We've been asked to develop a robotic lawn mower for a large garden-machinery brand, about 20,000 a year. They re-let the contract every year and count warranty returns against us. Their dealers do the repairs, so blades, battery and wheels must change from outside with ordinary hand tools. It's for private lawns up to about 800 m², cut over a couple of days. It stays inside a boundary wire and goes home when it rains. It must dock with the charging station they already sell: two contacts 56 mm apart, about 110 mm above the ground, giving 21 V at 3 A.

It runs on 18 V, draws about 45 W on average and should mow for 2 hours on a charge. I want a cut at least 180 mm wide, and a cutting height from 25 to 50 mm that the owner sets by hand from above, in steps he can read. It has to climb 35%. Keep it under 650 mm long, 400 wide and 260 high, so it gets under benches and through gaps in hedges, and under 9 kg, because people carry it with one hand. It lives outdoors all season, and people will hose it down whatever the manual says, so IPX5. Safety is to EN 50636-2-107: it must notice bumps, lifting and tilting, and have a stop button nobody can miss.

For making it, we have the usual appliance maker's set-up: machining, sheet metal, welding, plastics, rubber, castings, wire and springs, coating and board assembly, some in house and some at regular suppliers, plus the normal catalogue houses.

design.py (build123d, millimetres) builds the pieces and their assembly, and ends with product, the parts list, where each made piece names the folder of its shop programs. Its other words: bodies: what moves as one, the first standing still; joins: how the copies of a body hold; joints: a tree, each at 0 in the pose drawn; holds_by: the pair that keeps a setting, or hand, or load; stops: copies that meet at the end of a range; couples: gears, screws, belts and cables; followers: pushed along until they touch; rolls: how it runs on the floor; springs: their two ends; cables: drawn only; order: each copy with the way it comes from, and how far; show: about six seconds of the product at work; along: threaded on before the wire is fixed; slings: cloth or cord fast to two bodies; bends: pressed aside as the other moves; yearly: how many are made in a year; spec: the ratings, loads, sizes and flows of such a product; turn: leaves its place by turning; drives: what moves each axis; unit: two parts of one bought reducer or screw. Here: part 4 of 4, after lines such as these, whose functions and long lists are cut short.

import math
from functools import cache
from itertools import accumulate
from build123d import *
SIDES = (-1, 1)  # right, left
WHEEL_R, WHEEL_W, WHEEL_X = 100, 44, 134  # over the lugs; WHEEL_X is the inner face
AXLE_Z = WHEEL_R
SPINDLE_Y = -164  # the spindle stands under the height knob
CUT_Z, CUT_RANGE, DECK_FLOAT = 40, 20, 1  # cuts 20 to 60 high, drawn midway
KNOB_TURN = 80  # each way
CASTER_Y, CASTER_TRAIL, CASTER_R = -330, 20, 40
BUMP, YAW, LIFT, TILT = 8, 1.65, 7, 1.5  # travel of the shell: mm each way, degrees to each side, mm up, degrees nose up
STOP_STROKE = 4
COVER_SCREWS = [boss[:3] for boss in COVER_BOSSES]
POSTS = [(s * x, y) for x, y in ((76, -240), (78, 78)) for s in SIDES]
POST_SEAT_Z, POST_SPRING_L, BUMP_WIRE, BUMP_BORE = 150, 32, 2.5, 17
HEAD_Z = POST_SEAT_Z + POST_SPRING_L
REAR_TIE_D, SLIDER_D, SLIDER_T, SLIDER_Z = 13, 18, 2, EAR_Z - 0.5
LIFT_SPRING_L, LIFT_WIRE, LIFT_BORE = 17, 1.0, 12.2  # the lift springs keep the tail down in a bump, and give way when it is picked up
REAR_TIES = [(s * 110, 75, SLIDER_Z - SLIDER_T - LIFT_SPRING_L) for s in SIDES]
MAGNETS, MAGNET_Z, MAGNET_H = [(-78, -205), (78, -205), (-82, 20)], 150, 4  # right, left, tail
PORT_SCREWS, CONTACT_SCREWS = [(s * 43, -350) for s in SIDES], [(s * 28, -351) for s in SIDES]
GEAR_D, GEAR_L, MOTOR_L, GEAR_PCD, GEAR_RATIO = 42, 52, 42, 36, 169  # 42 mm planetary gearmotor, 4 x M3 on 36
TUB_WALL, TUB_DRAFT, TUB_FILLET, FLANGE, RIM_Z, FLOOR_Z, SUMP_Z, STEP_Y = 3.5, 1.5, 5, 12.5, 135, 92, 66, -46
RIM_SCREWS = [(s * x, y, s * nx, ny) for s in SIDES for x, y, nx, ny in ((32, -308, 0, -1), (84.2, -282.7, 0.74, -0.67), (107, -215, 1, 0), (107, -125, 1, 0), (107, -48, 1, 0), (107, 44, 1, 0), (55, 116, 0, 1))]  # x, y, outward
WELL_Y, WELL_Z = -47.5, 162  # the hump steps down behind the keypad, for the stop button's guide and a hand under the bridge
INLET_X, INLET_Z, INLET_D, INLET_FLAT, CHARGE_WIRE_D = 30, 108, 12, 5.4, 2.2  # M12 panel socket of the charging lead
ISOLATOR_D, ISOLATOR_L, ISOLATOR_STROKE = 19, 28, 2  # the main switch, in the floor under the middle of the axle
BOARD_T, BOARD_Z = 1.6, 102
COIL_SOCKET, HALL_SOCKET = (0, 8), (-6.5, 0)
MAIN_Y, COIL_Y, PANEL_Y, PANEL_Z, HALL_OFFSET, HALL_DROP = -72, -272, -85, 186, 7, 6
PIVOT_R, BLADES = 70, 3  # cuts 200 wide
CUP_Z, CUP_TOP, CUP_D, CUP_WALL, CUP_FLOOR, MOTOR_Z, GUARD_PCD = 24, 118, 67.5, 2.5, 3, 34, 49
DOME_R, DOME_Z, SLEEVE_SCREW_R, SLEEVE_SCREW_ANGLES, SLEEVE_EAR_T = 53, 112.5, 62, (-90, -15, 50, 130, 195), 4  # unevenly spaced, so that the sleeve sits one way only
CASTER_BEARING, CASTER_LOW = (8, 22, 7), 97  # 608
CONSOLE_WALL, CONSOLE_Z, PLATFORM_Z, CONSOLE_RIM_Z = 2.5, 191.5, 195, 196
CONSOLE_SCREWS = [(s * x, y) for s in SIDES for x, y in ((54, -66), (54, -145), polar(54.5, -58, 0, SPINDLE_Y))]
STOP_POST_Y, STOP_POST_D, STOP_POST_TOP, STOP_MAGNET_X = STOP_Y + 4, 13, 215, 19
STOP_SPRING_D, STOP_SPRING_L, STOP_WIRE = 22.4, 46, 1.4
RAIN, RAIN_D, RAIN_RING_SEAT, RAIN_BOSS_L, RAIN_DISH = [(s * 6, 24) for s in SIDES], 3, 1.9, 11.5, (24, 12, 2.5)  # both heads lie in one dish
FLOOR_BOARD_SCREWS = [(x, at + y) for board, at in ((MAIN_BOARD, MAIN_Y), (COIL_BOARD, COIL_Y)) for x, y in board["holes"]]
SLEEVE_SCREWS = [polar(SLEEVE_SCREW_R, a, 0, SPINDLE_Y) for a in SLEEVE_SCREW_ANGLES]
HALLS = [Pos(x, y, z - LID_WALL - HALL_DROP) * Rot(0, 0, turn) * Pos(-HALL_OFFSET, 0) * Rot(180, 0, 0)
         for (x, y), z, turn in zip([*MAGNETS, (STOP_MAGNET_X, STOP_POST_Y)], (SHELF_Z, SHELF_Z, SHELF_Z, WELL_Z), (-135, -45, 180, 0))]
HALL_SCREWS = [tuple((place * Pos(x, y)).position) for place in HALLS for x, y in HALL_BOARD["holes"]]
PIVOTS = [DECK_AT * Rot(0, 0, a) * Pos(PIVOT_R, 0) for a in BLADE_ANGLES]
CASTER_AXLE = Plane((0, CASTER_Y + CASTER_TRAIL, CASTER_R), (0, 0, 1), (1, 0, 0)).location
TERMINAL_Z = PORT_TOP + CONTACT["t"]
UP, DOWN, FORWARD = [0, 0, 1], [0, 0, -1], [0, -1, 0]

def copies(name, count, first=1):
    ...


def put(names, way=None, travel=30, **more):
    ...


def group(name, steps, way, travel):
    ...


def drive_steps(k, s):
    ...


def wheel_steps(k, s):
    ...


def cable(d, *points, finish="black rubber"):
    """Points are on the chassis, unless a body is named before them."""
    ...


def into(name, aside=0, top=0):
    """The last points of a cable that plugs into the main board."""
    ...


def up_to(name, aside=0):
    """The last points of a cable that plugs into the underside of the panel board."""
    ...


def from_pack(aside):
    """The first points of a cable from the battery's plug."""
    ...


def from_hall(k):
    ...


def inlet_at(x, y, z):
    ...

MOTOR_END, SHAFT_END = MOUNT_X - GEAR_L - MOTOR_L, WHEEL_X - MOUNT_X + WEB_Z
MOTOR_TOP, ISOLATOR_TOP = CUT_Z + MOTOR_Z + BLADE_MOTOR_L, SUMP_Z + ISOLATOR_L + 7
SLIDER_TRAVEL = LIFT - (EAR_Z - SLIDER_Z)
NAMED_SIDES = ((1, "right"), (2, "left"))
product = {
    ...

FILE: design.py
    "joints": [
        *({"name": f"{side} {part}", "type": "hinge", "on": "chassis", "moves": f"{side} {part}", "at": [s * x, 0, AXLE_Z], "axis": [1, 0, 0]}
          for s, side in zip(SIDES, ("right", "left")) for part, x in (("wheel", WHEEL_X + WHEEL_W / 2), ("rotor", MOTOR_END + MOTOR_L / 2))),
        {"name": "height knob", "type": "hinge", "on": "chassis", "moves": "knob", "at": [0, SPINDLE_Y, CONSOLE_Z], "axis": DOWN, "range": [-KNOB_TURN, KNOB_TURN], "holds_by": ["Detent spring-1", "Height cam-1"]},
        {"name": "deck lift", "type": "slide", "on": "chassis", "moves": "deck", "at": [0, SPINDLE_Y, DOME_Z], "axis": UP, "range": [-CUT_RANGE, CUT_RANGE + DECK_FLOAT]},
        {"name": "blade spindle", "type": "hinge", "on": "deck", "moves": "disc", "at": [0, SPINDLE_Y, CUT_Z + MOTOR_Z], "axis": UP},
        *({"name": f"blade {k}", "type": "hinge", "on": "disc", "moves": f"blade {k}", "at": list(pivot.position), "axis": UP} for k, pivot in enumerate(PIVOTS, 1)),
        {"name": "caster swivel", "type": "hinge", "on": "chassis", "moves": "caster", "at": [0, CASTER_Y, CASTER_LOW], "axis": UP},
        {"name": "caster roll", "type": "hinge", "on": "caster", "moves": "caster wheel", "at": list(CASTER_AXLE.position), "axis": [1, 0, 0]},
        {"name": "stop", "type": "slide", "on": "chassis", "moves": "stop button", "at": [0, STOP_POST_Y, CONSOLE_Z], "axis": DOWN, "range": [0, STOP_STROKE]},
        {"name": "main switch", "type": "slide", "on": "chassis", "moves": "main switch", "at": [0, 0, SUMP_Z], "axis": DOWN, "range": [0, ISOLATOR_STROKE], "holds_by": ["Main switch-1", "Main switch button-1"]},
        # The bump springs let the shell slide along the mower and swing to either side about its rear ties
        {"name": "shell float", "type": "turn-slide", "on": "chassis", "moves": "post heads", "at": [0, REAR_TIES[0][1], HEAD_Z], "axis": [0, 1, 0], "about": UP, "range": {"slide": [-BUMP, BUMP], "turn": [-YAW, YAW]}},
        # It rises off the heads as a whole or at the nose. It also rises at the tail or at one side alone, which the joint leaves out
        {"name": "shell lift", "type": "turn-slide", "on": "post heads", "moves": "shell", "at": [0, POSTS[-1][1], HEAD_Z], "axis": UP, "about": [-1, 0, 0], "range": {"slide": [0, LIFT], "turn": [0, TILT]}, "holds_by": "hand"},
        *({"name": f"{side} slider", "type": "slide", "on": "shell", "moves": f"{side} slider", "at": [x, y, SLIDER_Z], "axis": DOWN, "range": [0, SLIDER_TRAVEL]} for (_, side), (x, y, _) in zip(NAMED_SIDES, REAR_TIES)),
    ],
    "stops": [
        *({"joint": "height knob", "at": s * KNOB_TURN, "between": ["Height crank-1", "Console-1"]} for s in SIDES),
        {"joint": "deck lift", "at": -CUT_RANGE, "between": ["Motor cup-1", "Guide sleeve-1"]},
        {"joint": "deck lift", "at": CUT_RANGE + DECK_FLOAT, "between": ["Blade guard-1", "Tub-1"]},
        {"joint": "stop", "at": 0, "between": ["Stop button-1", "Console-1"]},
        {"joint": "stop", "at": STOP_STROKE, "between": ["Stop button-1", "Lid-1"]},
        *({"joint": "main switch", "at": at, "between": ["Main switch button-1", "Main switch-1"]} for at in (0, ISOLATOR_STROKE)),
        *({"joint": f"shell float.{way}", "at": s * end, "between": ["Shell-1", "Tub-1"]} for way, end in (("slide", BUMP), ("turn", YAW)) for s in SIDES),
        *({"joint": f"shell lift.{way}", "at": at, "between": pair} for way, end in (("slide", LIFT), ("turn", TILT)) for at, pair in ((0, ["Shell-1", "Post head-1"]), (end, ["Wide tie washer-1", "Tub-1"]))),
        *({"joint": f"{side} slider", "at": at, "between": [f"Tie slider-{k}", other]} for k, side in NAMED_SIDES for at, other in ((0, "Shell-1"), (SLIDER_TRAVEL, f"Tie washer-{k}"))),
    ],
    "couples": [{"follows": f"{side} rotor", "drive": f"{side} wheel", "ratio": GEAR_RATIO, "between": [f"Wheel motor rotor-{k}", f"Gearhead shaft-{k}"], "unit": True} for k, side in NAMED_SIDES],
    "followers": [{"joint": "deck lift", "between": ["Motor cup-1", "Height cam-1"], "toward": -1},
                  *({"joint": f"{side} slider", "between": [f"Tie slider-{k}", "Tub-1"], "toward": -1} for k, side in NAMED_SIDES)],
    "drives": [
        *({"joint": f"{side} wheel", "by": [f"Wheel motor-{k}", f"Wheel motor rotor-{k}"], "rated": 2.5, "peak": 4.5, "speed": 180} for k, side in NAMED_SIDES),
        {"joint": "blade spindle", "by": ["Blade motor-1", "Blade motor rotor-1"], "rated": 0.2, "peak": 0.3, "speed": 17100},
    ],
    "rolls": {"along": FORWARD, "wheels": [["right wheel", "Tyre-1"], ["left wheel", "Tyre-2"], ["caster roll", "Caster wheel-1"]]},
    "slings": [["Bellows-1", "chassis", "deck"], *([copy, "chassis", "post heads"] for copy in copies("Post boot", 4))],
    "bends": [["Detent spring-1", "Height cam-1"], *([copy, "Shell-1"] for copy in copies("Post boot", 4))],  # the shell's pins push heads and boots aside
    "springs": [
        *({"copy": copy, "from": ["chassis", [x, y, POST_SEAT_Z]], "to": ["post heads", [x, y, HEAD_Z]]} for copy, (x, y) in zip(copies("Bump spring", 4), POSTS)),
        *({"copy": f"Lift spring-{k}", "from": ["shell", [x, y, z]], "to": [f"{side} slider", [x, y, z + LIFT_SPRING_L]]} for (k, side), (x, y, z) in zip(NAMED_SIDES, REAR_TIES)),
        {"copy": "Stop spring-1", "from": ["chassis", [0, STOP_POST_Y, WELL_Z]], "to": ["stop button", [0, STOP_POST_Y, WELL_Z + STOP_SPRING_L]]},
    ],
    # Rails, on the main board: 18 V (21 V full), 9 A peak, from the pack through the main switch, J1 and fuse F1, and on through the power switch Q19 and Q20 to the bridges; 12 V, 0.1 A, from U10 for the gates;
    # 6.25 V, 20 mA, from each controller for its motor's Hall sensors; 3.3 V, 0.6 A, from the step-down converter U5, which the pack or the station feeds.
    # Charging: 21 V, 3 A, from the nose contacts through J2, fuse F2, switch Q22, diode D1 and the shunt of U11 to the cells, ahead of the main switch. The processor U1 meters it, and ends it by the pack's voltage and thermistor.
    # Right and left wheel motor (1.5 A peak): controllers U2 and U3 with the bridges Q1 to Q12; phases and Hall sensors in one cable each, J3 and J4. Blade motor (6 A peak): controller U4 with Q13 to Q18, phases on J5,
    # Hall sensors and thermistor on J6; U1 reads its temperature and, through the amplifier U12, its current, and eases off when it is hot. The motors are braked by their bridges. Boundary wire: coil board on J8. Tilt: U7. Radio: A1. No fan.
    # All that is in the lid plugs into the panel board: keys and lamps are on it, the Hall boards of the shell on J2 to J4, the stop button's on J5, the rain electrodes on J6. One lead joins its J1 to the main board's J7.
    # Stop button: each of its two sensors clears a latch on the panel board until the start key is pressed. One latch brakes all motors through U8 and U9, the other opens the power switch.
    # Bump: U1 reads the shell's sensors. Lift: a magnet that stays away for 0.4 s, at the nose or the tail, clears the latch U6, which brakes the blade. A lead that is off or broken reads as stop or lift.
    # Each lead between two sockets is one sheathed cable with a core for every pin; only the main switch's (2.5 mm2), rain and charging wires are single cores. The lid's lead is plugged with the lid standing on edge beside the tub.
    # Wires are pushed onto the electrodes and the main switch; their receptacles and the plugs on the boards are not drawn
    "cables": [
        cable(5, *from_pack(-3), (56, 30, 152), (50, -6, 151), (52, -40, 146), *into("battery", 2, 9)),  # minus, thermistor, and the plus for charging
        cable(3, *from_pack(4), (46, 46, 146), (26, 30, 136), (10, 12, 128), (4, 2, ISOLATOR_TOP + 14), (4, 0, ISOLATOR_TOP), finish="red plastic"),
        cable(3, (-4, 0, ISOLATOR_TOP), (-4, 1, ISOLATOR_TOP + 16), (2, 0, 130), (24, -16, 135), (42, -38, 139), *into("battery", -3, 9), finish="red plastic"),
        cable(5, (-MOTOR_END, -8, AXLE_Z + 8), (-11, -13, 116), (-10, -25, 130), (-35, -39, 135), *into("right")),
        cable(5, (MOTOR_END, -8, AXLE_Z + 8), (14, -10, 116), (10, -21, 128), (18, -37, 130), *into("left")),
        cable(4.5, ("deck", -8, SPINDLE_Y - 12, MOTOR_TOP), ("deck", -8, SPINDLE_Y - 13, MOTOR_TOP + 14), (-7, SPINDLE_Y + 6, 167), (-6, SPINDLE_Y + 28, 175), (-12, SPINDLE_Y + 46, 174), (-36, -106, 158), (-52, -99, 136), *into("blade")),
        cable(3, ("deck", 6, SPINDLE_Y - 12, MOTOR_TOP), ("deck", 6, SPINDLE_Y - 13, MOTOR_TOP + 14), (4, SPINDLE_Y + 6, 167), (3, SPINDLE_Y + 28, 175), (-3, SPINDLE_Y + 48, 174), (-26, -102, 156), (-38, -99, 134), *into("blade_hall"), finish="grey plastic"),
        cable(6, *up_to("link")[::-1], (28, -96, 152), (37, -73, 146), (26, -53, 145), (-6, -49, 141), (-31, -59, 145), (-35, -76, 147), (-22, -94, 139), *into("panel"), finish="grey plastic"),
        cable(3, (COIL_SOCKET[0], COIL_Y + COIL_SOCKET[1], BOARD_Z + BOARD_T), (4, -263, 118), (40, -246, 122), (72, -220, 112), (78, -180, 107), (70, -135, 114), (40, -111, 127), (17, -101, 129), *into("coil"), finish="grey plastic"),
        *(cable(3, *from_hall(k), (s * 74, -177, 115), (s * 66, -154, 132), (s * 57, -122, 143), (s * 49, -99, 157), *up_to(name), finish="grey plastic") for k, (s, name) in enumerate(zip(SIDES, ("right", "left")))),
        cable(3, *from_hall(2), (-57, 19, 117), (-38, 9, 139), (-34, -30, 152), (-27, -56, 156), *up_to("tail"), finish="grey plastic"),
        cable(3, *from_hall(3), (-3, -32, 134), (-5, -44, 147), (-2, -58, 157), *up_to("stop"), finish="grey plastic"),
        *(cable(1.5, (x, y, WELL_Z - 16), (x + 2, y, 140), (x + 16, y - 4, 138), (32 + x / 5, 0, 144), (30 + x / 5, -38, 152), (24 + x / 5, -58, 157), *up_to("rain", x / 6), finish="white plastic") for x, y in RAIN),
        *(cable(CHARGE_WIRE_D, ("shell", x, y + 12, TERMINAL_Z + 1.6), ("shell", x + 2, y + 19, TERMINAL_Z + 5), ("shell", x + 14, y + 22 - 2 * s, 146 - 2 * s), (62, -330 - s * 1.5, 146 - s), (78 - s * 1.5, -326, 130), (72 - s, -324, 113 + s),
                inlet_at(26, s * 1.2, 23), finish=colour) for s, (x, y), colour in zip(SIDES, CONTACT_SCREWS, ("black plastic", "red plastic"))),
        *(cable(CHARGE_WIRE_D, inlet_at(s * 1.5, 0, -11), inlet_at(s * 1.5, 2, -20), (44 + s, -262 - s, 124), (74 + s * 1.5, -236, 118), (85 + s * 1.5, -200, 114), (85 + s * 1.5, -130, 120), (81 + s * 1.5, -102, 130),
                *((px, py + 2 * s, pz) for px, py, pz in into("charge")), finish=colour) for s, colour in zip(SIDES, ("black plastic", "red plastic"))),
    ],
    "order": [
        put("Tub-1"), put(copies("Hatch insert", 4), DOWN, 15),
        put(["Caster bearing outer-1", "Caster bearing inner-1"], DOWN, 15),
        put(["Main switch-1", "Main switch button-1"], DOWN, 40), put("Main switch nut-1", UP, 70),
        *drive_steps(1, -1), *drive_steps(2, 1),
        put("Charge socket-1", FORWARD, 20), put("Charge socket nut-1", [0, 1, 0], 15), put("Battery plug-1", UP, 40), put(copies("Plug screw", 2), UP),
        put("Bellows-1", UP, 80), put("Guide sleeve-1", UP, 60), put(copies("Sleeve screw", len(SLEEVE_SCREWS)), UP),
        put("Height cam-1", UP, 70), put("Detent spring-1", UP, 70), put(copies("Detent screw", 2), UP),
        # on the bench the motor stands with its shaft up, and the cup goes over it
        *group("cup", [put(["Blade motor-1", "Blade motor rotor-1"]), put("Motor cup-1", DOWN, 120), put("Spindle seal-1", DOWN, 25), put(copies("Motor O-ring", 4), DOWN, 15), put(copies("Motor screw", 4), DOWN)], UP, 150),
        put("Blade guard-1", DOWN, 40), put(copies("Guard screw", 4), DOWN),
        put("Disc hub-1", DOWN), put("Set screw-1", FORWARD, 10),
        put(["Main board-1", "Coil board-1"], UP, 90), put(copies("Board screw", len(FLOOR_BOARD_SCREWS)), UP),
        put("Rim seal-1", UP, 60),
        *group("lid", [
            put("Lid-1"), put(copies("Hall board", len(HALLS)), DOWN, 60), put(copies("Hall screw", len(HALL_SCREWS)), DOWN), put(copies("Electrode O-ring", 2), UP, 10), put(copies("Rain electrode", 2), UP), put("Vent-1", UP, 15),
            put("Stop spring-1", UP, 60), *group("stop button", [put("Stop button-1"), put("Stop magnet-1", DOWN, 10)], UP, 60), put("Console gasket-1", UP, 50),
            *group("console", [
                put("Console-1"), put("Lamp window-1", UP, 10), put("Keypad-1", UP, 10), put("Panel board-1", DOWN, 20), put(copies("Panel screw", 4), DOWN, 20), put("Height crank-1", DOWN, 35),
                put("Knob O-ring-1", UP, 15), put("Dial-1", UP, 15), put(copies("Dial screw", 2), UP, 15), put("Knob screw O-ring-1", UP, 10), put("Knob-1", UP, 15), put("Knob screw-1", DOWN, 40)], UP, 55),
            put(copies("Console screw", len(CONSOLE_SCREWS)), DOWN), put(copies("Tail screw", 2), UP)], UP, 60),
        put(copies("Rim screw", len(RIM_SCREWS)), UP),
        put("Battery-1", DOWN, 60), put("Battery strap-1", DOWN, 20), put(copies("Strap screw", 2), DOWN), put("Hatch gasket-1", DOWN, 15), put("Hatch-1", DOWN, 15), put(copies("Hatch screw", 4), DOWN),
        # a tube backs the lower bearing's inner ring from above as the stem goes in; the stem then stands on the anvil, between the fork's legs, for the upper bearing
        *group("caster", [put("Caster fork-1"), put("Caster stem-1", UP, 20)], DOWN, 55), put(["Caster bearing outer-2", "Caster bearing inner-2"], UP, 15), put("Stem clip-1", [-1, 0, 0], 20),
        put("Caster wheel-1", DOWN, 60), put("Caster axle-1", [-1, 0, 0], 50), put("Axle clip-1", UP, 15),
        *group("disc", [put("Blade disc-1"), put(copies("Disc insert", BLADES), DOWN, 15), put(copies("Blade", BLADES), DOWN, 10), put(copies("Blade screw", BLADES), DOWN, 15)], DOWN, 25),
        put(copies("Disc screw", BLADES), DOWN, 20),
        put(copies("Bump spring", 4), UP, 15), put(copies("Post boot", 4), UP, 45), put(copies("Post head", 4), UP, 15),
        *group("shell", [
            put("Shell-1"), put("Top cover-1", UP, 60), put(copies("Cover screw", len(COVER_SCREWS)), DOWN, 20),
            put(copies("Shell magnet", len(MAGNETS)), DOWN, 10), put(copies("Magnet screw", len(MAGNETS)), DOWN, 20)], UP, 190),
        put(copies("Tie slider", 2), DOWN, 25), put(copies("Lift spring", 2), DOWN, 20), put(copies("Wide tie washer", 2) + copies("Tie washer", 2), DOWN, 15), put(copies("Tie screw", 4), DOWN, 20),
        *group("port", [put("Charging port-1"), put(copies("Charging contact", 2), UP), put(copies("Ring terminal", 2), UP, 10), put(copies("Contact screw", 2), UP, 15)], DOWN, 90), put(copies("Port screw", 2), DOWN, 20),
        put("Charge plug-1", FORWARD, 12),
        *wheel_steps(1, -1), *wheel_steps(2, 1),
    ],
    "show": [
        {"move": {"height knob": KNOB_TURN}, "seconds": 0.8},
        {"move": {"height knob": -KNOB_TURN / 2}, "seconds": 0.8},
        {"move": {"roll": 500, "blade spindle": 2880}, "seconds": 1.8, "steady": True},
        {"move": {"shell float.slide": BUMP, "blade spindle": 3240}, "seconds": 0.3, "steady": True},
        {"move": {"shell float.slide": 0, "roll": 300, "caster swivel": 180, "blade spindle": 4680}, "seconds": 1.2, "steady": True},
        {"move": {"shell float.turn": YAW, "blade spindle": 5040}, "seconds": 0.3, "steady": True},
        {"move": {"shell float.turn": 0, "blade spindle": 5400}, "seconds": 0.3, "steady": True},
        {"move": {"stop": STOP_STROKE, "blade spindle": 5760}, "seconds": 0.5},
        {"move": {"stop": 0, "shell lift.slide": LIFT}, "seconds": 0.4},
        {"move": {"shell lift.slide": 0}, "seconds": 0.3},
    ],
    "spec": {"size": [360, 550, 230], "grams": 8000, "volts": 18, "watts": 45, "run_hours": 2, "ip": 5,
             "work": [{"drive": "height knob", "by": "hand", "out": "deck lift", "travel": 2 * CUT_RANGE, "newtons": 12}]},
}
